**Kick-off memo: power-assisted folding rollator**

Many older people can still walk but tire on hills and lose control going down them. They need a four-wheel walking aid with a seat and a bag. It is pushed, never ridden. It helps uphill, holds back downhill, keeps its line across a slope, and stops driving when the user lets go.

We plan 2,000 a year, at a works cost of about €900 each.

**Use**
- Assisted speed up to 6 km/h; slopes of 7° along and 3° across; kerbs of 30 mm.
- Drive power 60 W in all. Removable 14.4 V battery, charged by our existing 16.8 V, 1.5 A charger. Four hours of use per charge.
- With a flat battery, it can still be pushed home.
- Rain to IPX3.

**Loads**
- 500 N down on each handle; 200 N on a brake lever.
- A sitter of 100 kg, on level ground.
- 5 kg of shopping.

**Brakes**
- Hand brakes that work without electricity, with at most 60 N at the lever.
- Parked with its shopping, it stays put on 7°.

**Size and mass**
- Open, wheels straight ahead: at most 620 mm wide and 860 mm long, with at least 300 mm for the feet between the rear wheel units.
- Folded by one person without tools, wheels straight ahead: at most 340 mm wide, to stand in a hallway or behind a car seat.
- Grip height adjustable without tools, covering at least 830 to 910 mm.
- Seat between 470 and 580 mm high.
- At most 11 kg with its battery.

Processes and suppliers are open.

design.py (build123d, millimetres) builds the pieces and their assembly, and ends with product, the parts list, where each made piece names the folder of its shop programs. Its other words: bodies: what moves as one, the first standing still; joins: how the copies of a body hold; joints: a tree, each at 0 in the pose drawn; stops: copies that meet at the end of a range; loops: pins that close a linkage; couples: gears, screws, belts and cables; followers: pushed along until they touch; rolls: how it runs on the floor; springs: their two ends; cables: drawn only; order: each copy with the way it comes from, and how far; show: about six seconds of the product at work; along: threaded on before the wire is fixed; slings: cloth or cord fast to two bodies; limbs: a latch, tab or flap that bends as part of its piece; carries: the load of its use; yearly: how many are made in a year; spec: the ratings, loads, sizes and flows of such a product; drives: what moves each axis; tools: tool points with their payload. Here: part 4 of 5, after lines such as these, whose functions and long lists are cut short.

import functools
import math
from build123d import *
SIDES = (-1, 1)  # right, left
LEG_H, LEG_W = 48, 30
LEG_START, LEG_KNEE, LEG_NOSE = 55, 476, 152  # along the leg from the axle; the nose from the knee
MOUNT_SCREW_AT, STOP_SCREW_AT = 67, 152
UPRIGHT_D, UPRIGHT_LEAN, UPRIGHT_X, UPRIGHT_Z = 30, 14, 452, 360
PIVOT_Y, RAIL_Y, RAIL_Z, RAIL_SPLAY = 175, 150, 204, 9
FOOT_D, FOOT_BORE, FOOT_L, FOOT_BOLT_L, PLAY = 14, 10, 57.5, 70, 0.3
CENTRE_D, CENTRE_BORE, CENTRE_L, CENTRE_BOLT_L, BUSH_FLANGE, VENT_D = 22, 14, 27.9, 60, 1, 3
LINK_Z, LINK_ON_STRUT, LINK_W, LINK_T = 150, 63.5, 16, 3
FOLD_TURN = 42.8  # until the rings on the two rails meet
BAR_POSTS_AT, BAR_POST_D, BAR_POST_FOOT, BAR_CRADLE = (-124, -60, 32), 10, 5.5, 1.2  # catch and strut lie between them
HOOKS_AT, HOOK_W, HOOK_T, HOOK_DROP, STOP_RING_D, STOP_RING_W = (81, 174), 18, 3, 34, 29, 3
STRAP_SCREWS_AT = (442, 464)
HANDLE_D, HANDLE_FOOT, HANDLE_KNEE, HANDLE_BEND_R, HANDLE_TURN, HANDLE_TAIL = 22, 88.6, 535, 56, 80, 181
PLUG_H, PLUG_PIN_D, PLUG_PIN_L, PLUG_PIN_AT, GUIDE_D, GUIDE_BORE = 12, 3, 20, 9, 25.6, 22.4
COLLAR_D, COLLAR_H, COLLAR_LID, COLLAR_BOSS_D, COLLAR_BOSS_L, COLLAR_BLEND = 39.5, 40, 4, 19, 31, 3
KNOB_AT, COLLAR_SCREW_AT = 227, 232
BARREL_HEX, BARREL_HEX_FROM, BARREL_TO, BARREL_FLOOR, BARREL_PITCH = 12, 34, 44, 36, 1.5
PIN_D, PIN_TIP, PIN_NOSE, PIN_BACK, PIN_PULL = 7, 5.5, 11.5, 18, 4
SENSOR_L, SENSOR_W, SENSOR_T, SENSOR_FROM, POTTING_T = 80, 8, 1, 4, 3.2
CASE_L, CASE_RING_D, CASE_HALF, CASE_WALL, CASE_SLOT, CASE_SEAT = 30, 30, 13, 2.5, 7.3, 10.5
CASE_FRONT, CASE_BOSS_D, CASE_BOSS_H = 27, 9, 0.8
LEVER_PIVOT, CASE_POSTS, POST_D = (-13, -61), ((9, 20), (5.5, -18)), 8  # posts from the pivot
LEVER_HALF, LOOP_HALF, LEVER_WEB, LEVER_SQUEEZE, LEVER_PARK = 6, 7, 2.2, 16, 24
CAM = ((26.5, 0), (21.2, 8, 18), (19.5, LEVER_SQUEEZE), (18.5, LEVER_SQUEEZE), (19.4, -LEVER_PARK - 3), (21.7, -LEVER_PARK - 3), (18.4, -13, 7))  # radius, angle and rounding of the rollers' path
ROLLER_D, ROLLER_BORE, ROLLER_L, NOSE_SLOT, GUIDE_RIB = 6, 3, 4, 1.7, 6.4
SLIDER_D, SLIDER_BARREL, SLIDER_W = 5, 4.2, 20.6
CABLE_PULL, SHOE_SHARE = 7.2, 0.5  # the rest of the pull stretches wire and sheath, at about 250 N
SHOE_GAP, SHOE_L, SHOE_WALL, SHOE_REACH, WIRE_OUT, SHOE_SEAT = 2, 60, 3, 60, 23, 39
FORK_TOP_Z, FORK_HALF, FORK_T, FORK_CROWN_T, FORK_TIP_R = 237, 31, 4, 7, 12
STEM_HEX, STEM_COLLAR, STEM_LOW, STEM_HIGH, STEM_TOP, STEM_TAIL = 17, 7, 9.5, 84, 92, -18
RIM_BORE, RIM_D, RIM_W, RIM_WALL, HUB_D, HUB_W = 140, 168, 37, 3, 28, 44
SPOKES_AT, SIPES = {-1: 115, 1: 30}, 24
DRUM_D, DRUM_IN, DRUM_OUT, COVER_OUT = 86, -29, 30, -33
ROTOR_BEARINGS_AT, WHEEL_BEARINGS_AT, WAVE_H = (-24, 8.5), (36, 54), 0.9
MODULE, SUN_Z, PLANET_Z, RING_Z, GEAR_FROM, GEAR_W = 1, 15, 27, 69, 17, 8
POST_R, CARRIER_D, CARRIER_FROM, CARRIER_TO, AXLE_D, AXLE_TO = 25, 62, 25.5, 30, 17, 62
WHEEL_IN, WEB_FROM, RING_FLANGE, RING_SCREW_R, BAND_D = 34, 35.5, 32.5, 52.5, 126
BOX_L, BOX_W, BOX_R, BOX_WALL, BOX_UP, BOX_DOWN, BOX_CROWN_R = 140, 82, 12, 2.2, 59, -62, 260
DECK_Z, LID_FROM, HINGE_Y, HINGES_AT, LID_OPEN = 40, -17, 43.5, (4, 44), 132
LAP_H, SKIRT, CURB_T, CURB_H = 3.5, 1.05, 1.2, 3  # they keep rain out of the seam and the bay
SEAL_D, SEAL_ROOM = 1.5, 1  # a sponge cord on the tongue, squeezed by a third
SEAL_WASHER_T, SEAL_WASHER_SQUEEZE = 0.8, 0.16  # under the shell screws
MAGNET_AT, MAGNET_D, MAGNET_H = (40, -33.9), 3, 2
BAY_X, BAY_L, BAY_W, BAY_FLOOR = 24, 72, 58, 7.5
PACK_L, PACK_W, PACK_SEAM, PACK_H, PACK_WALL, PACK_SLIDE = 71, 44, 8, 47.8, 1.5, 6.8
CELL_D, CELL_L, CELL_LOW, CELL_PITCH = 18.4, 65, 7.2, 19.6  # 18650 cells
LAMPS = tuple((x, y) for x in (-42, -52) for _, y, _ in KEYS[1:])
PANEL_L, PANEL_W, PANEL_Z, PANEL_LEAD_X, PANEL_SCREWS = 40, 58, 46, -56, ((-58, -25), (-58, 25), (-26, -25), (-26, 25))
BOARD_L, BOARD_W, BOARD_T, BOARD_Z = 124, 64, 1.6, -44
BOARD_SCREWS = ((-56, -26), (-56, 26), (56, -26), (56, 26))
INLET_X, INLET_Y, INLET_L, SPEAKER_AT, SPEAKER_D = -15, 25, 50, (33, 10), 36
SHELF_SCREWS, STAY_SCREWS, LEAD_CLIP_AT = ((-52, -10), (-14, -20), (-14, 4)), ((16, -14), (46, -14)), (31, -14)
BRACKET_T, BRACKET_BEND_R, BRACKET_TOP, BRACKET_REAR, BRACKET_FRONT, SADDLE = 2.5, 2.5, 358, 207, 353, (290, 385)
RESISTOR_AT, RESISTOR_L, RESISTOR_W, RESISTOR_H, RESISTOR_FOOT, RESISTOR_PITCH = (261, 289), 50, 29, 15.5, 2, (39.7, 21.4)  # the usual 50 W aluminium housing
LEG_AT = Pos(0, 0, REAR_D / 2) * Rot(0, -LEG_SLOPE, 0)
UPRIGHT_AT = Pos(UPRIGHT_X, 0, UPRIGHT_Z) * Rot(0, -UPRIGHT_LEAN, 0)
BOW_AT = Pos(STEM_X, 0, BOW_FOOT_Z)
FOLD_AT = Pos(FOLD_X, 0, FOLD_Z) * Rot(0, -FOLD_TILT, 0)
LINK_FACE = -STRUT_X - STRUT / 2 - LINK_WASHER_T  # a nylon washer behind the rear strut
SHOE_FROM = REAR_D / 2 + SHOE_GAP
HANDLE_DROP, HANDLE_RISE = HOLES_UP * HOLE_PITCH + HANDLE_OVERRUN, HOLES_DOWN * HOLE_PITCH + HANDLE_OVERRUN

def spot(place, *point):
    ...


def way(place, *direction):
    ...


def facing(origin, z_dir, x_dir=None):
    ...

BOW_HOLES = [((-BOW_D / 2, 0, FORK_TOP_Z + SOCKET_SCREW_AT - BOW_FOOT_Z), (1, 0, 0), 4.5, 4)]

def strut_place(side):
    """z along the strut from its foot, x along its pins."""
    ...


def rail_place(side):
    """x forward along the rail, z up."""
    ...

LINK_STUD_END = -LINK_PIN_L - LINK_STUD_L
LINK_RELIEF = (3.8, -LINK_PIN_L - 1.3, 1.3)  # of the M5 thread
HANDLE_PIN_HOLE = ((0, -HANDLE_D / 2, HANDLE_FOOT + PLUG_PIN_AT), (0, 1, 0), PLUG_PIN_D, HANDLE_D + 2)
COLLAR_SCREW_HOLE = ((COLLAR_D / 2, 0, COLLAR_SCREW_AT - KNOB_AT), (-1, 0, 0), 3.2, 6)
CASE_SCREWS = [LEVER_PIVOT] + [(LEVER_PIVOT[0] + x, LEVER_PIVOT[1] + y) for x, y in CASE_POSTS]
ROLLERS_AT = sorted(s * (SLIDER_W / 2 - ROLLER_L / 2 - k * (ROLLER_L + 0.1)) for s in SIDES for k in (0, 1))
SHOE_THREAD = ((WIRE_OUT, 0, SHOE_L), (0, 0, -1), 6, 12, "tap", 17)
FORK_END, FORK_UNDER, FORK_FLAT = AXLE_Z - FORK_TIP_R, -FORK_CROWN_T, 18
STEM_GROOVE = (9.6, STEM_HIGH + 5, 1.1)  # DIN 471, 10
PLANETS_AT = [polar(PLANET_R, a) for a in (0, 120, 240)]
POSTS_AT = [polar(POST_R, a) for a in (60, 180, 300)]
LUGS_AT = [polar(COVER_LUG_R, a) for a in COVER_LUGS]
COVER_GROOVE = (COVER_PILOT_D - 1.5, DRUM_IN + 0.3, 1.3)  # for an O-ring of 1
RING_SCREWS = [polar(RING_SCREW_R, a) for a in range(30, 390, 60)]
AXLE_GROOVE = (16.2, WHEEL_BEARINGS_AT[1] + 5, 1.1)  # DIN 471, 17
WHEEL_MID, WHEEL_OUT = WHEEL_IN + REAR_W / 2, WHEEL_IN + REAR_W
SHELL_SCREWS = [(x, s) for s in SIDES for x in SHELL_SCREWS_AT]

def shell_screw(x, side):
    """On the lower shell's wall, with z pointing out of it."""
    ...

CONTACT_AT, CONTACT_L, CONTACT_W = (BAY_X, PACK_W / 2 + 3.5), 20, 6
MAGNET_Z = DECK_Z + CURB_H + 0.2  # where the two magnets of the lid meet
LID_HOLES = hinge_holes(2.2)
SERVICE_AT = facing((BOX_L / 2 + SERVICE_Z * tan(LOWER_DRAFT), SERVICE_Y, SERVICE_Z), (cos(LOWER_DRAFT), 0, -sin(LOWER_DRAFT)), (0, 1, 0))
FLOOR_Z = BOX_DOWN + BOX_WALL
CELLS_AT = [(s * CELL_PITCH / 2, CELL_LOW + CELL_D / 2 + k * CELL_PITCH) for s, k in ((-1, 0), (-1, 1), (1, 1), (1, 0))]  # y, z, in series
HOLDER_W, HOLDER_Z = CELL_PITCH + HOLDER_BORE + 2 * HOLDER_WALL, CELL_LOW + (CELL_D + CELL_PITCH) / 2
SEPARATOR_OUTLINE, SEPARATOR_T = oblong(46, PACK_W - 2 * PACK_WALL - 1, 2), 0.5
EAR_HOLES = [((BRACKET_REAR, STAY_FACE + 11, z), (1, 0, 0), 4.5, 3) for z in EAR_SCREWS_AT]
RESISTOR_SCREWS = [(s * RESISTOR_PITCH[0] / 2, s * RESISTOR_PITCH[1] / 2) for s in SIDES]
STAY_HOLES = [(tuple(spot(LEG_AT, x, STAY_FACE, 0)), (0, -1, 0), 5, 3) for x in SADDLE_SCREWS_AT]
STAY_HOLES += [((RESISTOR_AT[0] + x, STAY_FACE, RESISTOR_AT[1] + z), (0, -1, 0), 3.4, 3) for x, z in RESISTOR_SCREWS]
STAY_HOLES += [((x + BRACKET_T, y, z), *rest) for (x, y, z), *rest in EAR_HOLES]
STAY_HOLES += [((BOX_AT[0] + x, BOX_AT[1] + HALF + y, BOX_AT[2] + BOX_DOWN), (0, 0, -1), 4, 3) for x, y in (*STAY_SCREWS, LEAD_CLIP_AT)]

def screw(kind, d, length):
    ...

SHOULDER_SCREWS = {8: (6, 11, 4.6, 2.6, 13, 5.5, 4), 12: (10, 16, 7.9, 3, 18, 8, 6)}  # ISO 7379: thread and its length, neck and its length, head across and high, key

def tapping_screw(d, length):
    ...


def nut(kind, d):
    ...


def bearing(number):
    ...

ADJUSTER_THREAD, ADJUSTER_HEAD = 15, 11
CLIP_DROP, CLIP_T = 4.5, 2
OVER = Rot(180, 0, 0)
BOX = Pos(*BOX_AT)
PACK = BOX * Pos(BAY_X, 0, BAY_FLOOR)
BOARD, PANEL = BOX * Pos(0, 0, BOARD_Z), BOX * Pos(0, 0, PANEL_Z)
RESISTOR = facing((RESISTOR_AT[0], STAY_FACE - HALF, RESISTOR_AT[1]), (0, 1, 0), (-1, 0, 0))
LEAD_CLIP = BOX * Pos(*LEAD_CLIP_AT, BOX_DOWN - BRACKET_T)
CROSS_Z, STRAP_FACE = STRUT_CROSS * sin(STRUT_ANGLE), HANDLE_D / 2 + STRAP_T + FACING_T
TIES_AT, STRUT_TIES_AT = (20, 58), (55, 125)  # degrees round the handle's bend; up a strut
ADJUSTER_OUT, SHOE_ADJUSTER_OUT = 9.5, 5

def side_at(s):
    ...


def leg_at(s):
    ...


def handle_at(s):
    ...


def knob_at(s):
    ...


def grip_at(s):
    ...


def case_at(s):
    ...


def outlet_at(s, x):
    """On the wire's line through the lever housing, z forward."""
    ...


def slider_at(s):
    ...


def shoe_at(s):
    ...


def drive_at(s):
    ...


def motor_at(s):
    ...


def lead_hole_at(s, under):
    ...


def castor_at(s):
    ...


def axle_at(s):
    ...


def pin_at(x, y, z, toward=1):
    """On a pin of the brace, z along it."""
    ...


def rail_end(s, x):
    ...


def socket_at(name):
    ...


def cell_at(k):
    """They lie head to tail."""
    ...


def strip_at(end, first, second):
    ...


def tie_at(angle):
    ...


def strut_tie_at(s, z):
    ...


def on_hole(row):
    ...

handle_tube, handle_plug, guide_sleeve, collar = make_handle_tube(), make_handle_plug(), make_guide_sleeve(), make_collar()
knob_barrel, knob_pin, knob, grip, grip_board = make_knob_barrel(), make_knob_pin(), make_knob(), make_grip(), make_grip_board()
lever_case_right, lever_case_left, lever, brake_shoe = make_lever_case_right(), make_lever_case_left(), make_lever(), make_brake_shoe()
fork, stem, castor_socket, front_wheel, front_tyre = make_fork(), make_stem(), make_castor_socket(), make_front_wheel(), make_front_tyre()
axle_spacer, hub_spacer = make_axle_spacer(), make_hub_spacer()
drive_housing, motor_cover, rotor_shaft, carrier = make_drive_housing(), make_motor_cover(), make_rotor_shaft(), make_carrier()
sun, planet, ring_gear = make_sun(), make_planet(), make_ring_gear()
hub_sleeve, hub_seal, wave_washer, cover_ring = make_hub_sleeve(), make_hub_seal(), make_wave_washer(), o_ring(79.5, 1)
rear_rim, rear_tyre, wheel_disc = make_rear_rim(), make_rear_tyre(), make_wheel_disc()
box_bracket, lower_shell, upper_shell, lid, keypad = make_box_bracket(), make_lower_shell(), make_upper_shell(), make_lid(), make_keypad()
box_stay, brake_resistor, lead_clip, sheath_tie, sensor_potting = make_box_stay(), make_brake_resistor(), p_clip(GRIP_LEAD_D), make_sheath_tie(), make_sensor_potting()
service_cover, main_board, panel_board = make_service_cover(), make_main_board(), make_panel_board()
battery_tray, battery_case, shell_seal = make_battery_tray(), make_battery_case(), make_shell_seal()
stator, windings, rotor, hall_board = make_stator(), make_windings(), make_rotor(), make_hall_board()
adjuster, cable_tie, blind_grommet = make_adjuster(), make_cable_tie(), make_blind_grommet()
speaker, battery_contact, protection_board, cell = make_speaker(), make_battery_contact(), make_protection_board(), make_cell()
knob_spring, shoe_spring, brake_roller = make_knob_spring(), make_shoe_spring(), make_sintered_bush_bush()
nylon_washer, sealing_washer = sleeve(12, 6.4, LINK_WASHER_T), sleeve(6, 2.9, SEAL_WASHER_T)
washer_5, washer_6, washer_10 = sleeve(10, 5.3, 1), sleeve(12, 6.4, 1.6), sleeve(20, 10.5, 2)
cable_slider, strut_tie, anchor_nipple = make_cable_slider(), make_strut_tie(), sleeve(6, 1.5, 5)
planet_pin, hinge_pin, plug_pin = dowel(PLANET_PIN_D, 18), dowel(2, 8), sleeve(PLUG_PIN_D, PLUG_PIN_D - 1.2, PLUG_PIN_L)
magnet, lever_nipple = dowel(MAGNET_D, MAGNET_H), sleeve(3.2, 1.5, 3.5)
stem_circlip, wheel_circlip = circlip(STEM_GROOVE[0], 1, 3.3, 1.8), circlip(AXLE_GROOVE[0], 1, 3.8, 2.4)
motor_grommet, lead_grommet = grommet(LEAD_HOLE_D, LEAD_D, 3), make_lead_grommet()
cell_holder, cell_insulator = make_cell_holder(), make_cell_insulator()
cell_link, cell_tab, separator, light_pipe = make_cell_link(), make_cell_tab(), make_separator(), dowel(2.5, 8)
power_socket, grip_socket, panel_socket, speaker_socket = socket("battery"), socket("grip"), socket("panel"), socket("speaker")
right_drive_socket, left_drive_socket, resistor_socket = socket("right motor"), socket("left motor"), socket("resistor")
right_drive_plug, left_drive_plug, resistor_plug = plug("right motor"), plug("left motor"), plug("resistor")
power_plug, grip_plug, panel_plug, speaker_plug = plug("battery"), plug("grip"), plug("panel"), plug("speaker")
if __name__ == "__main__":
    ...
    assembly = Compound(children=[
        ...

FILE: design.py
        *[handle_at(s) * facing((0, s * (STRAP_FACE + 1), z), (0, s, 0)) * screw("ISO7380", 5, 40) for s in SIDES for z in STRAP_SCREWS_AT],  # Strap screw
        *[handle_at(s) * facing((0, e * STRAP_FACE, z), (0, e, 0)) * washer_5 for s in SIDES for e in (s, -s) for z in STRAP_SCREWS_AT],  # Strap washer
        *[handle_at(s) * facing((0, -s * (STRAP_FACE + 1), z), (0, -s, 0)) * nut("ISO10511", 5) for s in SIDES for z in STRAP_SCREWS_AT],  # Strap nut

        *[handle_at(s) * handle_tube for s in SIDES],  # Handle tube
        *[handle_at(s) * Pos(0, 0, HANDLE_FOOT) * handle_plug for s in SIDES],  # Handle plug
        *[handle_at(s) * on_hole(HANDLE_PIN_HOLE) * OVER * Pos(0, 0, (HANDLE_D - PLUG_PIN_L) / 2) * plug_pin for s in SIDES],  # Plug pin
        *[handle_at(s) * guide_sleeve for s in SIDES],  # Guide sleeve
        *[handle_at(s) * Pos(0, 0, KNOB_AT) * collar for s in SIDES],  # Collar
        *[handle_at(s) * Pos(0, 0, KNOB_AT) * on_hole(COLLAR_SCREW_HOLE) * tapping_screw(2.9, 8) for s in SIDES],  # Collar screw
        *[knob_at(s) * knob_barrel for s in SIDES],  # Knob barrel
        *[knob_at(s) * knob_pin for s in SIDES],  # Knob pin
        *[knob_at(s) * Pos(0, 0, PIN_BACK) * knob_spring for s in SIDES],  # Knob spring
        *[knob_at(s) * knob for s in SIDES],  # Knob
        *[grip_at(s) * facing((0, 0, 0), (-1, 0, 0), (0, -1, 0)) * grip for s in SIDES],  # Grip
        grip_at(-1) * Pos(-SENSOR_L / 2 - SENSOR_FROM, 0, -HANDLE_D / 2) * OVER * grip_board,  # Grip board-1
        grip_at(-1) * facing((0, 0, 0), (-1, 0, 0), (0, -1, 0)) * sensor_potting,  # Sensor potting-1
        *[tie_at(angle) * cable_tie for angle in TIES_AT],  # Cable tie
        *[strut_tie_at(s, z) * strut_tie for s in SIDES for z in STRUT_TIES_AT],  # Strut tie

        *[case_at(s) * lever_case_right for s in SIDES],  # Lever case right
        *[case_at(s) * lever_case_left for s in SIDES],  # Lever case left
        *[case_at(s) * Pos(*at, -CASE_SEAT) * OVER * screw("ISO4762", 4, 25) for s in SIDES for at in CASE_SCREWS],  # Case screw
        *[case_at(s) * Pos(*at, CASE_SEAT) * nut("DIN1587", 4) for s in SIDES for at in CASE_SCREWS],  # Case nut
        *[grip_at(s) * Pos(CASE_L / 2, 0, CASE_RING_D / 2 + CASE_BOSS_H) * tapping_screw(3.5, 13) for s in SIDES],  # Case top screw
        *[case_at(s) * Pos(*LEVER_PIVOT, 0) * lever for s in SIDES],  # Lever
        *[slider_at(s) * cable_slider for s in SIDES],  # Cable slider
        *[slider_at(s) * Pos(0, 0, z - ROLLER_L / 2) * brake_roller for s in SIDES for z in ROLLERS_AT],  # Brake roller
        *[outlet_at(s, LEVER_PIVOT[0] + CAM[0][0] - SLIDER_D / 2) * OVER * lever_nipple for s in SIDES],  # Lever nipple
        *[outlet_at(s, CASE_FRONT + ADJUSTER_OUT) * adjuster for s in SIDES],  # Lever adjuster
        *[outlet_at(s, x) * nut("ISO4035", 6) for s in SIDES for x in (CASE_FRONT - CASE_WALL - 3, CASE_FRONT)],  # Lever adjuster nut
        *[shoe_at(s) * brake_shoe for s in SIDES],  # Brake shoe
        *[shoe_at(s) * Pos(WIRE_OUT, 0, SHOE_L + SHOE_ADJUSTER_OUT) * Rot(0, 0, 30) * adjuster for s in SIDES],  # Shoe adjuster
        *[shoe_at(s) * Pos(WIRE_OUT, 0, SHOE_L) * Rot(0, 0, 30) * nut("ISO4035", 6) for s in SIDES],  # Shoe adjuster nut
        *[shoe_at(s) * Pos(WIRE_OUT, 0, LEG_START - SHOE_FROM) * shoe_spring for s in SIDES],  # Shoe spring
        *[shoe_at(s) * Pos(WIRE_OUT, 0, LEG_START - SHOE_FROM - 9.5) * anchor_nipple for s in SIDES],  # Anchor nipple

        *[castor_at(s) * castor_socket for s in SIDES],  # Castor socket
        *[side_at(s) * BOW_AT * on_hole(BOW_HOLES[0]) * screw("ISO4762", 4, 6) for s in SIDES],  # Socket screw
        *[castor_at(s) * Pos(0, 0, STEM_LOW) * bearing(6901)[0] for s in SIDES],  # Lower stem bearing inner
        *[castor_at(s) * Pos(0, 0, STEM_LOW) * bearing(6901)[1] for s in SIDES],  # Lower stem bearing outer
        *[castor_at(s) * Pos(0, 0, STEM_HIGH) * bearing(6800)[0] for s in SIDES],  # Upper stem bearing inner
        *[castor_at(s) * Pos(0, 0, STEM_HIGH) * bearing(6800)[1] for s in SIDES],  # Upper stem bearing outer
        *[castor_at(s) * Pos(0, 0, STEM_GROOVE[1]) * stem_circlip for s in SIDES],  # Stem circlip
        *[castor_at(s) * stem for s in SIDES],  # Stem
        *[castor_at(s) * Pos(0, 0, FORK_UNDER) * OVER * nut("ISO10511", 10) for s in SIDES],  # Stem nut
        *[castor_at(s) * fork for s in SIDES],  # Fork
        *[axle_at(s) * Rot(0, 0, SPOKES_AT[s]) * front_wheel for s in SIDES],  # Front wheel
        *[axle_at(s) * front_tyre for s in SIDES],  # Front tyre
        *[axle_at(s) * Pos(0, 0, z) * bearing(608)[0] for s in SIDES for z in (-HUB_W / 2, HUB_W / 2 - 7)],  # Front bearing inner
        *[axle_at(s) * Pos(0, 0, z) * bearing(608)[1] for s in SIDES for z in (-HUB_W / 2, HUB_W / 2 - 7)],  # Front bearing outer
        *[axle_at(s) * Pos(0, 0, 7 - HUB_W / 2) * hub_spacer for s in SIDES],  # Hub spacer
        *[axle_at(s) * Pos(0, 0, z) * axle_spacer for s in SIDES for z in (FORK_T - FORK_HALF, HUB_W / 2)],  # Axle spacer
        *[axle_at(s) * Pos(0, 0, -FORK_HALF) * OVER * screw("ISO7380", 8, 70) for s in SIDES],  # Axle bolt
        *[axle_at(s) * Pos(0, 0, FORK_HALF) * nut("DIN1587", 8) for s in SIDES],  # Axle nut

        *[drive_at(s) * drive_housing for s in SIDES],  # Drive housing
        *[leg_at(s) * Pos(MOUNT_SCREW_AT, 0, LEG_H / 2) * screw("ISO4762", 5, 10) for s in SIDES],  # Upper mount screw
        *[leg_at(s) * Pos(MOUNT_SCREW_AT, 0, -LEG_H / 2) * OVER * screw("ISO7380", 5, 10) for s in SIDES],  # Lower mount screw
        *[drive_at(s) * motor_cover for s in SIDES],  # Motor cover
        *[drive_at(s) * Pos(0, 0, COVER_GROOVE[1] + COVER_GROOVE[2] / 2) * cover_ring for s in SIDES],  # Cover O-ring
        *[drive_at(s) * Pos(0, 0, ROTOR_BEARINGS_AT[0] - WAVE_H) * wave_washer for s in SIDES],  # Wave washer
        *[drive_at(s) * hub_seal for s in SIDES],  # Hub seal
        *[drive_at(s) * Pos(*at, COVER_OUT + 0.8) * OVER * screw("ISO7380", 4, 10) for s in SIDES for at in LUGS_AT],  # Cover screw
        *[lead_hole_at(s, 1) * motor_grommet for s in SIDES],  # Motor grommet
        *[lead_hole_at(s, -1) * blind_grommet for s in SIDES],  # Blind grommet
        *[motor_at(s) * stator for s in SIDES],  # Stator
        *[motor_at(s) * windings for s in SIDES],  # Windings
        *[motor_at(s) * hall_board for s in SIDES],  # Hall board
        *[motor_at(s) * rotor for s in SIDES],  # Rotor
        *[drive_at(s) * rotor_shaft for s in SIDES],  # Rotor shaft
        *[drive_at(s) * Pos(0, 0, z) * bearing(688)[0] for s in SIDES for z in ROTOR_BEARINGS_AT],  # Rotor bearing inner
        *[drive_at(s) * Pos(0, 0, z) * bearing(688)[1] for s in SIDES for z in ROTOR_BEARINGS_AT],  # Rotor bearing outer
        *[drive_at(s) * sun for s in SIDES],  # Sun
        *[drive_at(s) * Pos(*at, GEAR_FROM) * planet for s in SIDES for at in PLANETS_AT],  # Planet
        *[drive_at(s) * Pos(*at, CARRIER_TO - 18) * planet_pin for s in SIDES for at in PLANETS_AT],  # Planet pin
        *[drive_at(s) * carrier for s in SIDES],  # Carrier
        *[drive_at(s) * Pos(*at, CARRIER_TO) * screw("ISO4762", 4, 12) for s in SIDES for at in POSTS_AT],  # Carrier screw
        *[drive_at(s) * ring_gear for s in SIDES],  # Ring gear
        *[drive_at(s) * Pos(*at, RING_FLANGE) * OVER * tapping_screw(2.9, 13) for s in SIDES for at in RING_SCREWS],  # Ring screw
        *[drive_at(s) * hub_sleeve for s in SIDES],  # Hub sleeve
        *[drive_at(s) * rear_rim for s in SIDES],  # Rear rim
        *[drive_at(s) * rear_tyre for s in SIDES],  # Rear tyre
        *[drive_at(s) * Pos(0, 0, z) * bearing(6803)[0] for s in SIDES for z in WHEEL_BEARINGS_AT],  # Wheel bearing inner
        *[drive_at(s) * Pos(0, 0, z) * bearing(6803)[1] for s in SIDES for z in WHEEL_BEARINGS_AT],  # Wheel bearing outer
        *[drive_at(s) * Pos(0, 0, AXLE_GROOVE[1]) * wheel_circlip for s in SIDES],  # Wheel circlip
        *[drive_at(s) * wheel_disc for s in SIDES],  # Wheel disc

        side_at(-1) * box_bracket,  # Box bracket-1
        side_at(-1) * box_stay,  # Box stay-1
        *[side_at(-1) * on_hole(row) * tapping_screw(4.2, 13) for row in STAY_HOLES[:2]],  # Saddle screw
        *[BOX * Pos(*at, BOX_DOWN - BRACKET_T) * OVER * tapping_screw(3.5, 9.5) for at in STAY_SCREWS],  # Stay screw
        *[side_at(-1) * on_hole(row) * screw("ISO7380", 4, 12) for row in EAR_HOLES],  # Ear screw
        *[side_at(-1) * on_hole(row) * Pos(0, 0, -2 * BRACKET_T) * OVER * nut("ISO10511", 4) for row in EAR_HOLES],  # Ear nut
        LEAD_CLIP * lead_clip,  # Lead clip-1
        LEAD_CLIP * Pos(0, 0, -CLIP_T) * OVER * tapping_screw(3.5, 13),  # Lead clip screw-1
        RESISTOR * brake_resistor,  # Brake resistor-1
        *[RESISTOR * Pos(-x, y, RESISTOR_FOOT) * screw("ISO7380", 3, 10) for x, y in RESISTOR_SCREWS],  # Resistor screw
        *[RESISTOR * Pos(-x, y, -BRACKET_T) * OVER * nut("ISO10511", 3) for x, y in RESISTOR_SCREWS],  # Resistor nut
        *[BOX * Pos(*at, BOX_DOWN - BRACKET_T) * OVER * tapping_screw(3.5, 9.5) for at in SHELF_SCREWS],  # Shelf screw
        BOX * lower_shell,  # Lower shell-1
        BOX * upper_shell,  # Upper shell-1
        *[BOX * shell_screw(*at) * Pos(0, 0, -SEAL_WASHER_SQUEEZE) * sealing_washer for at in SHELL_SCREWS],  # Sealing washer
        *[BOX * shell_screw(*at) * Pos(0, 0, SEAL_WASHER_T - SEAL_WASHER_SQUEEZE) * tapping_screw(2.9, 9.5) for at in SHELL_SCREWS],  # Shell screw
        BOX * lid,  # Lid-1
        *[BOX * facing(at, along) * hinge_pin for at, along, *_ in [(Vector(row[0]) + Vector(row[1]) * 0.5, row[1]) for row in LID_HOLES]],  # Hinge pin
        BOX * Pos(0, 0, LAP_H + SEAL_ROOM - SEAL_D / 2) * shell_seal,  # Shell seal-1
        BOX * keypad,  # Keypad-1
        *[BOX * Pos(x, y, BOX_UP - y**2 / (2 * BOX_CROWN_R) + 0.5 - 8) * light_pipe for x, y in LAMPS],  # Light pipe
        BOX * SERVICE_AT * service_cover,  # Service cover-1
        BOARD * main_board,  # Main board-1
        *[BOARD * Pos(*at, BOARD_T) * tapping_screw(2.9, 9.5) for at in BOARD_SCREWS],  # Board screw
        PANEL * panel_board,  # Panel board-1
        *[PANEL * Pos(*at, 0) * OVER * tapping_screw(2.2, 6.5) for at in PANEL_SCREWS],  # Panel screw
        socket_at("battery") * power_socket,  # Power socket-1
        socket_at("battery") * power_plug,  # Power plug-1
        socket_at("right motor") * right_drive_socket,  # Right drive socket-1
        socket_at("right motor") * right_drive_plug,  # Right drive plug-1
        socket_at("left motor") * left_drive_socket,  # Left drive socket-1
        socket_at("left motor") * left_drive_plug,  # Left drive plug-1
        socket_at("resistor") * resistor_socket,  # Resistor socket-1
        socket_at("resistor") * resistor_plug,  # Resistor plug-1
        socket_at("grip") * grip_socket,  # Grip socket-1
        socket_at("grip") * grip_plug,  # Grip plug-1
        socket_at("panel") * panel_socket,  # Panel socket-1
        socket_at("panel") * panel_plug,  # Panel plug-1
        socket_at("speaker") * speaker_socket,  # Speaker socket-1
        socket_at("speaker") * speaker_plug,  # Speaker plug-1
        BOX * Pos(*SPEAKER_AT, FLOOR_Z + 1) * speaker,  # Speaker-1
        BOX * lead_grommet,  # Lead grommet-1
        *[BOX * Pos(*MAGNET_AT, z) * magnet for z in (MAGNET_Z - MAGNET_H, MAGNET_Z + 0.1)],  # Lid magnet
        BOX * Pos(*CONTACT_AT, BAY_FLOOR) * battery_contact,  # Battery contact-1

        PACK * battery_tray,  # Battery tray-1
        PACK * battery_case,  # Battery case-1
        PACK * Pos(0, 0, PACK_WALL) * protection_board,  # Protection board-1
        PACK * Pos(0, 0, CELL_LOW - SEPARATOR_T) * separator,  # Separator-1
        *[cell_at(k) * cell for k in range(4)],  # Cell
        *[cell_at(k) * Pos(0, 0, CELL_L - 1.2) * cell_insulator for k in range(4)],  # Cell insulator
        *[PACK * facing((end * CELL_L / 2, 0, HOLDER_Z), (-end, 0, 0), (0, 1, 0)) * cell_holder for end in SIDES],  # Cell holder
        *[strip_at((-1) ** k, *CELLS_AT[k:k + 2]) * cell_link for k in range(3)],  # Cell link
        *[strip_at(-1, (y, z), (y, z - 10)) * cell_tab for y, z in CELLS_AT[::3]],  # Cell tab
    ])


def named(name, *numbers):
    return [f"{name}-{k}" for k in numbers]


def of(s, *names):
    """The copies on that side; (name, count) where a side has several."""
    rows = [(name, 1) if isinstance(name, str) else name for name in names]
    return [f"{name}-{k + 1 + count * (s > 0)}" for name, count in rows for k in range(count)]


def one(s, name):
    return of(s, name)[0]


def at(place, *point):
    return [round(v, 2) for v in spot(place, *point or (0, 0, 0))]


def dirn(place, *direction):
    return [round(v, 5) for v in way(place, *direction)]


def made(name, material, finish, **more):
    return {name: {"folder": name.lower().replace(" ", "_"), "material": material, "finish": finish, **more}}


def bought(*rows):
    return {name: {"bought": what, **(more[0] if more else {})} for name, what, *more in rows}


def thread(male, d, pitch, start, end):
    return {"male": male, "d": d, "pitch": pitch, "from": list(start), "to": list(end)}


HAND = {-1: "right", 1: "left"}
FRAME = {-1: "frame", 1: "left frame"}
STRUTS = {-1: "rear strut", 1: "front strut"}
LEGS = {-1: "Right leg-1", 1: "Left leg-1"}
STRUT_OF = {-1: "Rear strut-1", 1: "Front strut-1"}
ALU, NYLON, GREY, BLACK, MOULDED, CLOTH = "aluminium 6061-T6", "PA6-GF30", "#a9a5a6 paint", "black paint", "black plastic", "#1c1c1c fabric"
# With a sitter of 100 kg the seat pulls with 2 kN a side at most: 185 MPa in the rails and 210 in the struts, of the 355 at which they yield
BRACE = "structural steel S355"
DARK = {"finish": "blackened steel"}
MOTOR = "frameless torque motor 50 x 14, bore 26, 0.42 N m, Hall sensors, wound for 12 V 30 W, 0.1 N m/A"
ADJUSTER = ("cable adjuster M6 x 15", {"material": "brass", "finish": "nickel", "grams": 6, "threads": [thread(True, 6, 1, (0, 0, 0), (0, 0, -ADJUSTER_THREAD))]})
FOLD_AXIS = dirn(FOLD_AT, 1, 0, 0)

CONNECTORS = (("Power", "6-way 4.2 mm 9 A", 1.5), ("Right drive", "8-way 3 mm 8 A, key A,", 1.2), ("Left drive", "8-way 3 mm 8 A, key B,", 1.2), ("Resistor", "2-way 3 mm 8 A", 0.5),
              ("Grip", "4-way 2 mm", 0.25), ("Panel", "12-way 2 mm", 0.6), ("Speaker", "2-way 2 mm", 0.15))
SOCKET_COPIES, PLUG_COPIES = ([f"{name} {half}-1" for name, *_ in CONNECTORS] for half in ("socket", "plug"))


def part(material, finish, grams, **more):
    return {"material": material, "finish": finish, "grams": grams, **more}


def shoulder_bolt(d, length, pitch, grams):
    m, reach, _, neck_l, *_ = SHOULDER_SCREWS[d]
    return f"shoulder screw {d} x {length}, M{m}, ISO 7379, 12.9", part("alloy steel 12.9", "blackened steel", grams, threads=[thread(True, m, pitch, (0, 0, -neck_l), (0, 0, -reach))])


PIECES = {
    **made("Right leg", ALU, GREY), **made("Left leg", ALU, GREY), **made("Upright", ALU, GREY), **made("Front tube", ALU, GREY),
    **made("Foot lug", ALU, GREY), **made("Link lug", ALU, GREY), **made("Catch lug", ALU, GREY), **made("Rail catch", "acetal (POM)", MOULDED),
    **made("Castor socket", ALU, GREY),
    **made("Front strut", BRACE, BLACK), **made("Rear strut", BRACE, BLACK), **made("Strut foot", BRACE, BLACK), **made("Centre hub", BRACE, BLACK), **made("Foot tube", BRACE, BLACK), **made("Rail", BRACE, BLACK),
    **made("Link", "structural steel S355", BLACK), **made("Link post", BRACE, BLACK, threads=[thread(True, 5, 0.8, (0, 0, LINK_RELIEF[1]), (0, 0, LINK_STUD_END))]),
    **made("Rail cap", "ABS", MOULDED), **made("Rear cap", "ABS", MOULDED), **made("Seat post", BRACE, BLACK), **made("Seat bar", ALU, "aluminium"),
    **made("Seat", "fabric", CLOTH), **made("Folding strap", "fabric", CLOTH), **made("Back strap", "fabric", CLOTH), **made("Strap facing", "fabric", CLOTH),
    **made("Rear seat hem", "fabric", CLOTH), **made("Front seat hem", "fabric", CLOTH), **made("Bag binding", "fabric", CLOTH), **made("Right seat sleeve", "fabric", CLOTH), **made("Left seat sleeve", "fabric", CLOTH),
    **made("Bag side", "fabric", CLOTH), **made("Bag gusset", "fabric", CLOTH), **made("Bag pocket", "fabric", "#262626 fabric"), **made("Bag hook", "PA6", MOULDED), **made("Hook ring", "ABS", MOULDED),
    **made("Handle tube", ALU, BLACK), **made("Handle plug", NYLON, MOULDED), **made("Guide sleeve", "acetal (POM)", MOULDED),
    **made("Collar", "aluminium A380", BLACK, threads=[thread(False, 12, BARREL_PITCH, (-COLLAR_BOSS_L, 0, 0), (-UPRIGHT_D / 2, 0, 0))]),
    **made("Knob barrel", "free-cutting steel 11SMnPb30", "blackened steel", threads=[thread(True, 12, BARREL_PITCH, (0, 0, HANDLE_D / 2), (0, 0, BARREL_HEX_FROM))]),
    **made("Knob pin", "stainless steel 303", "stainless steel"), **made("Knob spring", "stainless steel 304", "stainless steel"), **made("Knob", "PA6", MOULDED),
    **made("Grip", "rubber EPDM", "#55565a rubber"), **made("Grip board", "FR4", "green"),
    **made("Lever case right", NYLON, MOULDED), **made("Lever case left", NYLON, MOULDED), **made("Lever", NYLON, MOULDED),
    **made("Cable slider", "stainless steel 303", "stainless steel"), **made("Brake shoe", NYLON, MOULDED, threads=[thread(False, 6, 1, SHOE_THREAD[0], (WIRE_OUT, 0, SHOE_L - SHOE_THREAD[3]))]), **made("Shoe spring", "stainless steel 304", "stainless steel"),
    **made("Stem", "alloy steel 42CrMo4", "zinc steel"), **made("Fork", "aluminium A380", BLACK),
    **made("Front tyre", "foam", "#2a2a2b rubber"),  # a hard polyurethane tyre foam of 0.5 g/cm3, some 210 g each
    **made("Front wheel", "PP-GF30", MOULDED), **made("Hub spacer", ALU, "aluminium"), **made("Axle spacer", ALU, BLACK),
    **made("Drive housing", "aluminium A380", BLACK), **made("Motor cover", NYLON, MOULDED), **made("Rotor shaft", "steel C45", "steel"),
    **made("Sun", "alloy steel 42CrMo4", "steel"), **made("Planet", "acetal (POM)", "white plastic"), **made("Ring gear", "PA6", MOULDED), **made("Carrier", "aluminium A380", "aluminium"),
    **made("Hub seal", "rubber NBR", "black rubber"), **made("Hub sleeve", ALU, "aluminium"), **made("Rear rim", "PA6", MOULDED), **made("Rear tyre", "rubber NR", "#2a2a2b rubber"), **made("Wheel disc", "PA6", GREY),
    **made("Box bracket", "aluminium 5052-H32", BLACK), **made("Box stay", "aluminium 5052-H32", BLACK), **made("Lower shell", "PC-ABS V0", MOULDED), **made("Upper shell", "PC-ABS V0", MOULDED), **made("Lid", "PC-ABS V0", MOULDED),
    **made("Keypad", "TPE", "#c4c5c8 rubber"), **made("Service cover", "TPE", "black rubber"), **made("Lead grommet", "rubber EPDM", "black rubber"), **made("Main board", "FR4", "green"), **made("Panel board", "FR4", "green"),
    **made("Battery tray", "PC-ABS V0", MOULDED), **made("Battery case", "PC-ABS V0", MOULDED), **made("Separator", "PET", "white plastic"),
    **made("Cell link", "steel DC01", "steel"), **made("Cell tab", "steel DC01", "steel"), **made("Cell holder", "PC-ABS V0", MOULDED), **made("Cell insulator", "PET", "white plastic"),
    **bought(  # frame screws are of class 10.9; those without a lock nut go in with thread locker, the ones in plastics dry
        ("Stop screw", "ISO4762 M5x55", DARK), ("Stop nut", "ISO10511 M5", DARK), ("Upper mount screw", "ISO4762 M5x10", DARK), ("Lower mount screw", "ISO7380 M5x10", DARK),
        ("Foot bolt", *shoulder_bolt(8, FOOT_BOLT_L, 1, 35)), ("Centre bolt", *shoulder_bolt(12, CENTRE_BOLT_L, 1.5, 75.7)),  # the bushes run on their ground shoulders
        ("Foot washer", "ISO7089 M6", DARK), ("Centre washer", "ISO7089 M10", DARK), ("Foot nut", "ISO10511 M6", DARK), ("Centre nut", "ISO10511 M10", DARK),
        ("Lug bolt", "ISO7380 M6x20", DARK), ("Short link bolt", "ISO7380 M6x35", DARK), ("Post washer", "ISO7089 M5", DARK), ("Post nut", "ISO10511 M5", DARK), ("Catch screw", "ISO7380 M4x10", DARK),
        ("Lug nut", "ISO10511 M6", DARK), ("Link nut", "ISO10511 M6", DARK), ("Link washer", "NYLON M6"),
        ("Foot bush", "flanged composite bush 8 x 10 x 5.5, flange 15", part("steel", "zinc steel", 1.9)), ("Centre bush", "flanged composite bush 12 x 14 x 9, flange 20", part("steel", "zinc steel", 3.96)),
        ("Plug pin", "slotted spring pin ISO 8752 3 x 20, heavy duty", part("spring steel", "blackened steel", 0.68)), ("Lid magnet", "MAGNET 3x2"),
        ("Strut plug", "ribbed plug for square tube 20 x 2", part("LDPE", MOULDED, 1)), ("Reflector", "stick-on reflector 9.6, red", part("acrylic", "#b0201c plastic", 0.15)),
        ("Seat screw", "ISO4762 M5x20", DARK), ("Hook rivet", "RIVET 4x4", DARK),
        ("Strap screw", "ISO7380 M5x40", DARK), ("Strap washer", "ISO7089 M5", DARK), ("Strap nut", "ISO10511 M5", DARK), ("Collar screw", "TAPPING 2.9x8"),
        ("Cable clip", "P-clip for a 6 mm lead, black nylon", part("PA6", MOULDED, 0.6)), ("Plug clip", "P-clip for an 11 mm plug, black nylon", part("PA6", MOULDED, 0.9)), ("Clip screw", "TAPPING 4.2x13", DARK),
        ("Sheath clip", "P-clip for a 6 mm lead, black nylon", part("PA6", MOULDED, 0.6)), ("Lead clip", "P-clip that grips a 2.6 mm lead, black nylon", part("PA6", MOULDED, 0.4)), ("Lead clip screw", "TAPPING 3.5x13", DARK),
        ("Sheath tie", "cable tie 2.5 x 100, nylon, 80 N", part("PA6", MOULDED, 0.2, flexible=True)), ("Sensor potting", "silicone potting compound, 2 ml", part("silicone", "black rubber", 2.2)),
        *[(f"Motor {half}", f"watertight in-line motor {half}, 9-way, keyed, 3 x 15 A, 11 across, moulded on its lead", part("PVC", MOULDED, 6)) for half in ("plug", "socket")],
        ("Brake roller", "sintered bronze bush 3 x 6 x 4", part("sintered bronze SINT-A50, oil-soaked", "bronze", 0.56)),
        ("Cable tie", "cable tie 2.5 x 100, nylon, 80 N", part("PA6", MOULDED, 0.3, flexible=True)), ("Strut tie", "cable tie 2.5 x 140, nylon, 80 N", part("PA6", MOULDED, 0.4, flexible=True)),
        ("Case screw", "ISO4762 M4x25", DARK), ("Case nut", "DIN1587 M4", DARK), ("Case top screw", "TAPPING 3.5x13", DARK),
        ("Anchor nipple", "clamp nipple 6 x 5 for 1.5 wire", part("brass", "nickel", 1)), ("Lever nipple", "nipple 3.2 x 3.5, cast on a 1.5 brake wire", part("zinc", "zinc", 0.15)),
        ("Lever adjuster", *ADJUSTER), ("Shoe adjuster", *ADJUSTER), ("Lever adjuster nut", "ISO4035 M6"), ("Shoe adjuster nut", "ISO4035 M6"),
        ("Socket screw", "ISO4762 M4x6", DARK), ("Stem nut", "ISO10511 M10", DARK), ("Axle bolt", "ISO7380 M8x70", DARK), ("Axle nut", "DIN1587 M8", DARK),
        *[(f"{name} bearing {ring}", f"BEARING {number}") for name, number in (("Lower stem", 6901), ("Upper stem", 6800), ("Front", 608), ("Rotor", 688), ("Wheel", 6803)) for ring in ("inner", "outer")],
        ("Stem circlip", "shaft circlip DIN 471 10 x 1, groove 9.6 x 1.1", part("spring steel", "blackened steel", 0.34, flexible=True)),
        ("Wheel circlip", "shaft circlip DIN 471 17 x 1, groove 16.2 x 1.1", part("spring steel", "blackened steel", 0.83, flexible=True)),
        ("Stator", MOTOR, part("steel", "steel", 69.3)), ("Windings", MOTOR, part("copper", "copper", 43)), ("Rotor", MOTOR, part("steel", "nickel", 48.8)), ("Hall board", MOTOR, part("FR4", "green", 1.94)),
        ("Cover screw", "ISO7380 M4x10", DARK), ("Carrier screw", "ISO4762 M4x12"), ("Ring screw", "TAPPING 2.9x13"), ("Planet pin", "ISO2338 5x18"),
        ("Cover O-ring", "ORING 79.5x1"), ("Wave washer", "wave spring washer for bearing 625, 15.6 x 12.8 x 0.2, 20 N", part("spring steel", "bright steel", 0.098, flexible=True)),
        ("Motor grommet", "slit rubber grommet for a 12 mm hole, bore 6, 3 mm panel", part("rubber", "black rubber", 0.9)),
        ("Blind grommet", "blind rubber grommet for a 12 mm hole, 3 mm panel", part("rubber", "black rubber", 1)),
        ("Brake resistor", "aluminium-housed resistor 10 ohm 50 W, potted, with its lead and a thermal cut-out of 85 C", part("aluminium", "black paint", 32)), ("Resistor screw", "ISO7380 M3x10", DARK), ("Resistor nut", "ISO10511 M3", DARK),
        ("Saddle screw", "TAPPING 4.2x13", DARK), ("Shelf screw", "TAPPING 3.5x9.5", DARK), ("Stay screw", "TAPPING 3.5x9.5", DARK), ("Ear screw", "ISO7380 M4x12", DARK), ("Ear nut", "ISO10511 M4", DARK), ("Shell screw", "TAPPING 2.9x9.5", DARK),
        ("Board screw", "TAPPING 2.9x9.5"), ("Panel screw", "TAPPING 2.2x6.5"), ("Hinge pin", "knurled pin 2 x 8 for plastics", part("stainless steel 303", "stainless steel", 0.2)),
        *[(f"{name} {half}", f"{what} {kind}", part("PA6", "white plastic", grams)) for half, kind in (("socket", "board socket"), ("plug", "keyed crimp plug")) for name, what, grams in CONNECTORS],
        ("Shell seal", "closed-cell sponge cord 1.5, cut to 410 and laid as a ring", part("foam", "grey rubber", 0.2)), ("Sealing washer", "EPDM sealing washer 2.9 x 6 x 0.8", part("rubber EPDM", "black rubber", 0.02)),
        ("Speaker", "film loudspeaker 36 across, 8 ohm, 1 W", part("steel", "zinc steel", 8.5)),
        ("Light pipe", "light pipe 2.5 x 8", part("PC", "clear", 0.05)), ("Battery contact", "4-blade battery connector, 4 mm pitch, 15 A", part("PA6", MOULDED, 3)),
        ("Protection board", "4S lithium protection board 15 A with thermistor and blade socket", part("FR4", "green", 7)),
        ("Cell", "lithium-ion cell 18650 in a steel can, 3.6 V 2.5 Ah", part("steel DC01", "steel", 45))),
}


POSTS, ROLLERS = ("Seat post", len(BAR_POSTS_AT)), ("Brake roller", len(ROLLERS_AT))
HEMS, SLEEVES = ["Rear seat hem-1", "Front seat hem-1"], {-1: "Right seat sleeve-1", 1: "Left seat sleeve-1"}
ON_SEAT, BACK_STRAP = ["Folding strap-1", *HEMS], ["Back strap-1", "Strap facing-1"]


def side_bodies(s):
    # Cloth is limp and hangs between two bodies (see slings); each piece of it is listed with one body
    hand = HAND[s]
    inner = ("Lower stem bearing inner", "Upper stem bearing inner")
    return {
        FRAME[s]: [LEGS[s], *of(s, "Upright", "Front tube", ("Foot lug", 2), "Link lug", "Catch lug", "Rail catch", ("Catch screw", 2), "Stop screw", "Stop nut",
                                "Cable clip", "Plug clip", ("Sheath clip", 2), ("Clip screw", 2), "Motor plug", "Motor socket", "Foot bolt", "Foot washer", "Foot nut", "Lug bolt", "Lug nut", "Guide sleeve", "Collar", "Collar screw",
                                "Castor socket", "Socket screw", "Lower stem bearing outer", "Upper stem bearing outer", "Drive housing", "Upper mount screw", "Lower mount screw", "Motor cover", ("Cover screw", 3), "Motor grommet", "Blind grommet",
                                "Cover O-ring", "Wave washer", "Hub seal", "Stator", "Windings", "Hall board", ("Rotor bearing outer", 2), ("Planet pin", 3), "Carrier", ("Carrier screw", 3), ("Wheel bearing inner", 2), "Wheel circlip", "Anchor nipple", "Shoe spring"), of(s, ("Link washer", 2))[0]],
        STRUTS[s]: [STRUT_OF[s], SLEEVES[s], *of(s, "Strut foot", "Centre hub", "Strut plug", "Foot tube", ("Foot bush", 2), ("Centre bush", 2), "Rail", "Rail cap", "Rear cap", "Reflector", "Seat bar", POSTS, ("Seat screw", len(BAR_POSTS_AT)), ("Strut tie", 2), ("Hook ring", 4)), of(s, ("Link washer", 2))[1],
                    *(["Centre bolt-1", "Centre washer-1", "Centre nut-1", "Link post-1", "Post washer-1", "Post nut-1"] if s > 0 else ["Short link bolt-1", "Link nut-1", "Seat-1", *ON_SEAT, "Bag gusset-1", "Bag pocket-1"])],
        f"{hand} hooks": of(s, ("Bag hook", 2), ("Hook rivet", 2), "Bag side", "Bag binding"),
        f"{hand} link": of(s, "Link"),
        f"{hand} handle": of(s, "Handle tube", "Handle plug", "Plug pin", "Grip", "Lever case right", "Lever case left", ("Case screw", 3), ("Case nut", 3), "Case top screw", "Lever adjuster", ("Lever adjuster nut", 2), ("Strap screw", 2), ("Strap washer", 4), ("Strap nut", 2))
        + (["Grip board-1", "Sensor potting-1", "Cable tie-1", "Cable tie-2", "Sheath tie-1", *BACK_STRAP] if s < 0 else []),
        f"{hand} knob barrel": of(s, "Knob barrel", "Knob spring"),
        f"{hand} knob": of(s, "Knob", "Knob pin"),
        f"{hand} lever": of(s, "Lever"),
        f"{hand} slider": of(s, "Cable slider", "Lever nipple"),
        **{f"{hand} roller {k + 1}": [copy] for k, copy in enumerate(of(s, ROLLERS))},
        f"{hand} shoe": of(s, "Brake shoe", "Shoe adjuster", "Shoe adjuster nut"),
        f"{hand} fork": of(s, "Fork", "Stem", "Stem nut", "Stem circlip", *inner, ("Front bearing inner", 2), "Hub spacer", ("Axle spacer", 2), "Axle bolt", "Axle nut"),
        f"{hand} front wheel": of(s, "Front wheel", "Front tyre", ("Front bearing outer", 2)),
        f"{hand} rear wheel": of(s, "Rear rim", "Hub sleeve", "Rear tyre", "Wheel disc", "Ring gear", ("Ring screw", 6), ("Wheel bearing outer", 2)),
        f"{hand} rotor": of(s, "Rotor", "Rotor shaft", "Sun", ("Rotor bearing inner", 2)),
        **{f"{hand} planet {k + 1}": [copy] for k, copy in enumerate(of(s, ("Planet", 3)))},
    }


BATTERY = ["Battery tray-1", "Battery case-1", "Protection board-1", "Separator-1", *named("Cell", 1, 2, 3, 4), *named("Cell insulator", 1, 2, 3, 4), *named("Cell holder", 1, 2), *named("Cell link", 1, 2, 3), *named("Cell tab", 1, 2)]


def side_joins(s):
    leg, strut, foot, hub = LEGS[s], STRUT_OF[s], one(s, "Strut foot"), one(s, "Centre hub")
    rail, caps = one(s, "Rail"), of(s, "Rear cap", "Rail cap")
    pairs = [("Upright", "Front tube", "weld"), ("Link lug", "Upright", "weld"), ("Plug pin", "Handle tube", "press"), ("Plug pin", "Handle plug", "press"), ("Grip", "Handle tube", "press"), ("Knob", "Knob pin", "press"),
             ("Lower stem bearing outer", "Castor socket", "press"), ("Upper stem bearing outer", "Castor socket", "press"), ("Stem circlip", "Stem", "snap"), ("Front tyre", "Front wheel", "overmould"),
             ("Stator", "Drive housing", "glue"), ("Rotor", "Rotor shaft", "glue"), ("Sun", "Rotor shaft", "press"), ("Rear tyre", "Rear rim", "overmould"), ("Wheel disc", "Rear rim", "snap"), ("Wheel circlip", "Carrier", "snap"),
             ("Motor grommet", "Drive housing", "snap"), ("Blind grommet", "Drive housing", "snap"), ("Hub seal", "Drive housing", "press"), ("Rear rim", "Hub sleeve", "overmould"),
             ("Catch lug", "Upright", "weld"), ("Motor plug", "Motor socket", "press"), ("Motor socket", "Plug clip", "clamp"), ("Bag binding", "Bag side", "sew")]
    joins = [[one(s, a), one(s, b), how] for a, b, how in pairs]
    joins += [[copy, leg, "weld"] for copy in of(s, "Upright", "Front tube", ("Foot lug", 2))]
    joins += [[one(s, "Foot tube"), foot, "weld"], [foot, hub, "weld"], [strut, hub, "weld"], [rail, strut, "weld"], [one(s, "Strut plug"), foot, "press"], [one(s, "Reflector"), caps[0], "glue"]]
    joins += [[copy, rail, "weld"] for copy in of(s, POSTS)]
    joins += [[copy, rail, "glue"] for copy in caps + of(s, ("Hook ring", 4))] + [[copy, foot, "tie"] for copy in of(s, ("Strut tie", 2))]
    joins += [[copy, one(s, "Foot tube"), "press"] for copy in of(s, ("Foot bush", 2))] + [[copy, hub, "press"] for copy in of(s, ("Centre bush", 2))]
    joins += [[rivet, copy, "stake"] for rivet, hook in zip(of(s, ("Hook rivet", 2)), of(s, ("Bag hook", 2))) for copy in (hook, one(s, "Bag side"))]
    joins += [[one(s, "Bag side"), panel, "sew"] for panel in ("Bag gusset-1", "Bag pocket-1")] + [[SLEEVES[s], copy, "sew"] for copy in ("Seat-1", *HEMS)]
    for bearings, seat in ((("Front bearing outer", 2), "Front wheel"), (("Wheel bearing outer", 2), "Hub sleeve"), (("Rotor bearing inner", 2), "Rotor shaft"), (("Planet pin", 3), "Drive housing")):
        joins += [[copy, one(s, seat), "press"] for copy in of(s, bearings)]
    return joins


JOINS = side_joins(-1) + side_joins(1) + [
    *[[copy, "Seat-1", "sew"] for copy in ON_SEAT], [*BACK_STRAP, "sew"], ["Link post-1", "Front strut-1", "weld"], *[[copy, "Handle tube-1", "glue"] for copy in ("Grip board-1", "Sensor potting-1")],
    *[[copy, "Handle tube-1", "tie"] for copy in named("Cable tie", 1, 2)],
    *[[copy, "Upper shell-1", "press"] for copy in named("Hinge pin", 1, 2)], ["Keypad-1", "Upper shell-1", "glue"], ["Shell seal-1", "Upper shell-1", "glue"], ["Battery contact-1", "Upper shell-1", "glue"],
    ["Speaker-1", "Lower shell-1", "glue"], *[[copy, "Lower shell-1", "snap"] for copy in ("Lead grommet-1", "Service cover-1")], ["Lid magnet-1", "Upper shell-1", "glue"], ["Lid magnet-2", "Lid-1", "glue"],
    *[[copy, "Main board-1", "solder"] for copy in SOCKET_COPIES], *[[*pair, "press"] for pair in zip(PLUG_COPIES, SOCKET_COPIES)],  # the plugs latch in their sockets
    ["Battery case-1", "Battery tray-1", "weld"], ["Protection board-1", "Battery tray-1", "glue"], ["Separator-1", "Protection board-1", "glue"],  # the case is welded by ultrasound, the strips by spots
    *[[copy, "Keypad-1", "glue"] for copy in named("Light pipe", *range(1, 7))],
    *[[f"Cell insulator-{k}", f"Cell-{k}", "glue"] for k in range(1, 5)], *[[holder, copy, "glue"] for holder in named("Cell holder", 1, 2) for copy in ("Battery tray-1", *named("Cell", 1, 2, 3, 4))],
    *[[f"Cell link-{k}", f"Cell-{k + j}", "weld"] for k in (1, 2, 3) for j in (0, 1)], ["Cell tab-1", "Cell-1", "weld"], ["Cell tab-2", "Cell-4", "weld"]]


def joint(name, kind, on, place, axis, moves=None, **more):
    return {"name": name, "type": kind, "on": on, "moves": moves or name, "at": at(place), "axis": axis, **more}


def side_joints(s):
    hand, frame, across = HAND[s], FRAME[s], [0, 1, 0]
    out = dirn(knob_at(s), 0, 0, 1)
    return [
        joint(f"{hand} rear wheel", "hinge", frame, drive_at(s) * Pos(0, 0, WHEEL_MID), across),
        joint(f"{hand} rotor", "hinge", frame, drive_at(s), across),
        *[joint(f"{hand} planet {k + 1}", "hinge", frame, drive_at(s) * Pos(*centre, GEAR_FROM + GEAR_W / 2), across) for k, centre in enumerate(PLANETS_AT)],
        joint(f"{hand} hooks", "hinge", STRUTS[s], rail_end(s, HOOKS_AT[0]), dirn(FOLD_AT * rail_place(s), 1, 0, 0), slack=True),
        joint(f"{hand} swivel", "hinge", frame, castor_at(s) * Pos(0, 0, STEM_LOW), [0, 0, 1], f"{hand} fork"),
        joint(f"{hand} front wheel", "hinge", f"{hand} fork", axle_at(s), across),
        joint(f"{hand} knob turn", "screw", frame, knob_at(s) * Pos(0, 0, UPRIGHT_D / 2), out, f"{hand} knob barrel", pitch=BARREL_PITCH, range=[0, 360 * math.ceil((COLLAR_BOSS_L - HANDLE_D / 2) / BARREL_PITCH)], comes_out=True),
        joint(f"{hand} knob pull", "slide", f"{hand} knob barrel", knob_at(s) * Pos(0, 0, PIN_BACK), out, f"{hand} knob", range=[0, PIN_PULL]),
        joint(f"{hand} height", "slide", frame, handle_at(s) * Pos(0, 0, KNOB_AT), dirn(UPRIGHT_AT, 0, 0, 1), f"{hand} handle", range=[round(-HANDLE_DROP, 1), round(HANDLE_RISE, 1)],
              after={f"{hand} knob turn": 720, f"{hand} knob pull": PIN_PULL}, holds_by=of(s, "Knob pin", "Handle tube")),
        joint(f"{hand} lever", "hinge", f"{hand} handle", case_at(s) * Pos(*LEVER_PIVOT, 0), across, range=[-LEVER_PARK, LEVER_SQUEEZE], holds_by="hand"),  # squeezed, it springs back; pushed down, it stays parked behind the cam's crest
        joint(f"{hand} slider", "slide", f"{hand} handle", outlet_at(s, LEVER_PIVOT[0] + CAM[0][0]), dirn(grip_at(s), -1, 0, 0), range=[0, CABLE_PULL]),
        *[joint(f"{hand} roller {k + 1}", "hinge", f"{hand} slider", slider_at(s) * Pos(0, 0, z), across) for k, z in enumerate(ROLLERS_AT)],
        joint(f"{hand} shoe", "slide", frame, shoe_at(s) * Pos(0, 0, SHOE_L / 2), dirn(LEG_AT, -1, 0, 0), range=[0, SHOE_SHARE * CABLE_PULL]),
    ]


JOINTS = [
    joint("fold", "hinge", "frame", pin_at(0, -PIVOT_Y, 0), FOLD_AXIS, "front strut", range=[0, FOLD_TURN], holds_by=of(1, "Rail catch", "Rail"), lifted=True),  # pulling the strap up takes the weight off the wheels, which slide together
    joint("cross", "hinge", "front strut", pin_at(0, 0, CROSS_Z), FOLD_AXIS, "rear strut"),
    joint("left foot", "hinge", "rear strut", pin_at(0, PIVOT_Y, 0), FOLD_AXIS, "left frame"),
    *[joint(f"{HAND[s]} link", "hinge", FRAME[s], pin_at(LINK_FACE - LINK_T / 2, s * PIVOT_Y, LINK_Z), FOLD_AXIS) for s in SIDES],
    *side_joints(-1), *side_joints(1),
    joint("lid", "hinge", "frame", BOX * Pos(sum(HINGES_AT) / 2, HINGE_Y, DECK_Z), [-1, 0, 0], range=[0, LID_OPEN], holds_by=named("Lid magnet", 1, 2)),
    joint("battery", "slide", "frame", PACK * Pos(0, 0, PACK_SEAM), [0, -1, 0], range=[0, PACK_SLIDE], after={"lid": LID_OPEN}, lifts_off=True),  # it slides off its contacts and is then lifted out; the shut lid locks it
]


def side_couples(s):
    # The rotor drives the planets, and they the wheel; the train is counted back from the wheel, which is the controlled axis
    hand, planets = HAND[s], of(s, ("Planet", 3))
    return [*[{"follows": f"{hand} planet {k + 1}", "drive": f"{hand} rear wheel", "ratio": RING_Z / PLANET_Z, "between": [planet, one(s, "Ring gear")]} for k, planet in enumerate(planets)],
            {"follows": f"{hand} rotor", "drive": f"{hand} planet 1", "ratio": -PLANET_Z / SUN_Z, "between": [one(s, "Sun"), planets[0]]},
            {"follows": f"{hand} shoe", "drive": f"{hand} slider", "ratio": SHOE_SHARE, "cable": True}]  # the shoe first closes its gap one to one, and then the cable gives


def put(copies, direction=None, travel=40, **more):
    copies = [copies] if isinstance(copies, str) else list(copies)
    return {"put": copies, **({"from": list(direction), "travel": travel} if direction else {}), **more}


def group(name, *steps):
    return {"group": name, "steps": list(steps)}


def back(direction):
    return [-v for v in direction]


UP, DOWN = [0, 0, 1], [0, 0, -1]


def ring_pair(s, name, k=0, count=1):
    return [of(s, (f"{name} bearing {ring}", count))[k] for ring in ("inner", "outer")]


def castor_steps(s):
    hand, out, inward = HAND[s], [0, s, 0], [0, -s, 0]
    return [group(f"{hand} wheel", put(of(s, "Front wheel")), put(of(s, "Front tyre"), in_place="poured"), put(ring_pair(s, "Front", 0, 2), out), put(of(s, "Hub spacer"), inward, 60), put(ring_pair(s, "Front", 1, 2), inward)),
            group(f"{hand} castor", put(of(s, "Castor socket")), put(ring_pair(s, "Lower stem"), DOWN), put(of(s, "Stem"), DOWN, 110), put(ring_pair(s, "Upper stem"), UP), put(of(s, "Stem circlip"), UP),
                  put(of(s, "Fork"), DOWN), put(of(s, "Stem nut"), DOWN), put(f"@{hand} wheel", DOWN, 130), put(of(s, ("Axle spacer", 2)), DOWN, 120), put(of(s, "Axle bolt"), out, 90), put(of(s, "Axle nut"), inward))]


def drive_steps(s):
    hand, out, inward = HAND[s], [0, s, 0], [0, -s, 0]
    return [group(f"{hand} rotor", put(of(s, "Rotor shaft")), put(of(s, "Rotor"), out, 50), put(ring_pair(s, "Rotor", 1, 2), out), put(ring_pair(s, "Rotor", 0, 2), inward)),
            group(f"{hand} hub", put(of(s, "Hub sleeve")), put(of(s, "Rear rim"), out), put(of(s, "Rear tyre"), in_place="poured"),  # the rim is moulded on its sleeve, and the tyre pressed and cured on the rim
                  put(ring_pair(s, "Wheel", 0, 2), inward), put(ring_pair(s, "Wheel", 1, 2), out), put(of(s, "Ring gear"), inward), put(of(s, ("Ring screw", 6)), inward)),
            group(f"{hand} cover", put(of(s, "Motor cover")), put(of(s, "Cover O-ring", "Wave washer"), out)),
            group(f"{hand} drive", put(of(s, "Drive housing")), put(of(s, ("Planet pin", 3)), out), put(of(s, "Stator", "Windings", "Hall board"), inward, 60),  # the stator's plug goes out by the lead's hole, and the slit grommet follows
                  put(of(s, "Motor grommet"), dirn(lead_hole_at(s, 1), 0, 0, 1), 15), put(of(s, "Blind grommet"), dirn(lead_hole_at(s, -1), 0, 0, 1), 15), put(f"@{hand} rotor", inward, 80),
                  put(of(s, "Sun"), out),  # pressed on while the shaft's other end stands on an anvil, so that no bearing takes the force
                  put(f"@{hand} cover", inward), put(of(s, ("Cover screw", 3)), inward), put(of(s, ("Planet", 3)), out), put(of(s, "Carrier"), out), put(of(s, ("Carrier screw", 3)), out, 50),
                  put(of(s, "Hub seal"), out), put(f"@{hand} hub", out, 70), put(of(s, "Wheel circlip"), out), put(of(s, "Wheel disc"), out))]  # gears, shaft and lip are packed with a synthetic grease


def frame_steps(s):
    hand, inward = HAND[s], [0, -s, 0]
    along, normal, lean = dirn(LEG_AT, 1, 0, 0), dirn(LEG_AT, 0, 0, 1), dirn(UPRIGHT_AT, 0, 0, 1)
    return [*castor_steps(s), *drive_steps(s),
            group(f"{hand} side", put(LEGS[s]), put(of(s, "Upright"), lean), put(of(s, "Front tube"), [1, 0, 0], 60), put(of(s, ("Foot lug", 2), "Link lug", "Catch lug"), inward),
                  put(of(s, "Brake shoe"), back(along), 110), put(of(s, "Shoe adjuster nut"), along, 12), put(of(s, "Shoe adjuster"), along, 25), put(of(s, "Stop screw"), normal, 65), put(of(s, "Stop nut"), back(normal)),
                  put(of(s, "Shoe spring"), back(along), 70), put(f"@{hand} drive", back(along), 70), put(of(s, "Upper mount screw"), normal), put(of(s, "Lower mount screw"), back(normal)),
                  put(of(s, "Anchor nipple"), normal), put(f"@{hand} castor", DOWN, 90), put(of(s, "Socket screw"), [-1, 0, 0], 15))]


def strut_steps(s):
    along = dirn(FOLD_AT * strut_place(s), 0, 0, 1)
    rail_way, rings = dirn(FOLD_AT * rail_place(s), 1, 0, 0), of(s, ("Hook ring", 4))
    return group(STRUTS[s], put(of(s, "Strut foot")), put(of(s, "Foot tube"), FOLD_AXIS, 70), put(of(s, "Centre hub"), along), put(STRUT_OF[s], along), put(of(s, "Rail"), along),
                 put(of(s, POSTS), dirn(FOLD_AT, 0, 0, 1), 15), *([put("Link post-1", back(FOLD_AXIS), 50)] if s > 0 else []), put(of(s, "Strut plug"), back(along)),
                 *[put([of(s, (name, 2))[k] for name in ("Foot bush", "Centre bush")], side, 15) for k, side in enumerate((back(FOLD_AXIS), FOLD_AXIS))],
                 *[put(copy, rail_way, 135) for k in (0, 1) for copy in (rings[2 * k], of(s, ("Bag hook", 2))[k], rings[2 * k + 1])],
                 put(of(s, "Rail cap"), rail_way))


def catch_steps(s):
    rear = dirn(FOLD_AT * rail_place(s), -1, 0, 0)
    return [put(of(s, "Rail catch"), rear, 135), put(of(s, ("Catch screw", 2)), rear, 15), put(of(s, "Rear cap"), rear), put(of(s, "Reflector"), rear)]


def harness_steps(s):
    """The leads come from the box in their clips; a drive comes off after its plug is drawn."""
    up_leg, under = dirn(LEG_AT, 1, 0, 0), dirn(LEG_AT, 0, 0, -1)
    return [group(f"{HAND[s]} lead", put(of(s, "Motor socket")), put(of(s, "Plug clip"), back(up_leg))), put(f"@{HAND[s]} lead", under), put(of(s, "Cable clip"), under), put(of(s, ("Sheath clip", 2)), under),
            put(of(s, ("Clip screw", 2)), under), put(of(s, "Motor plug"), back(up_leg), 15)]
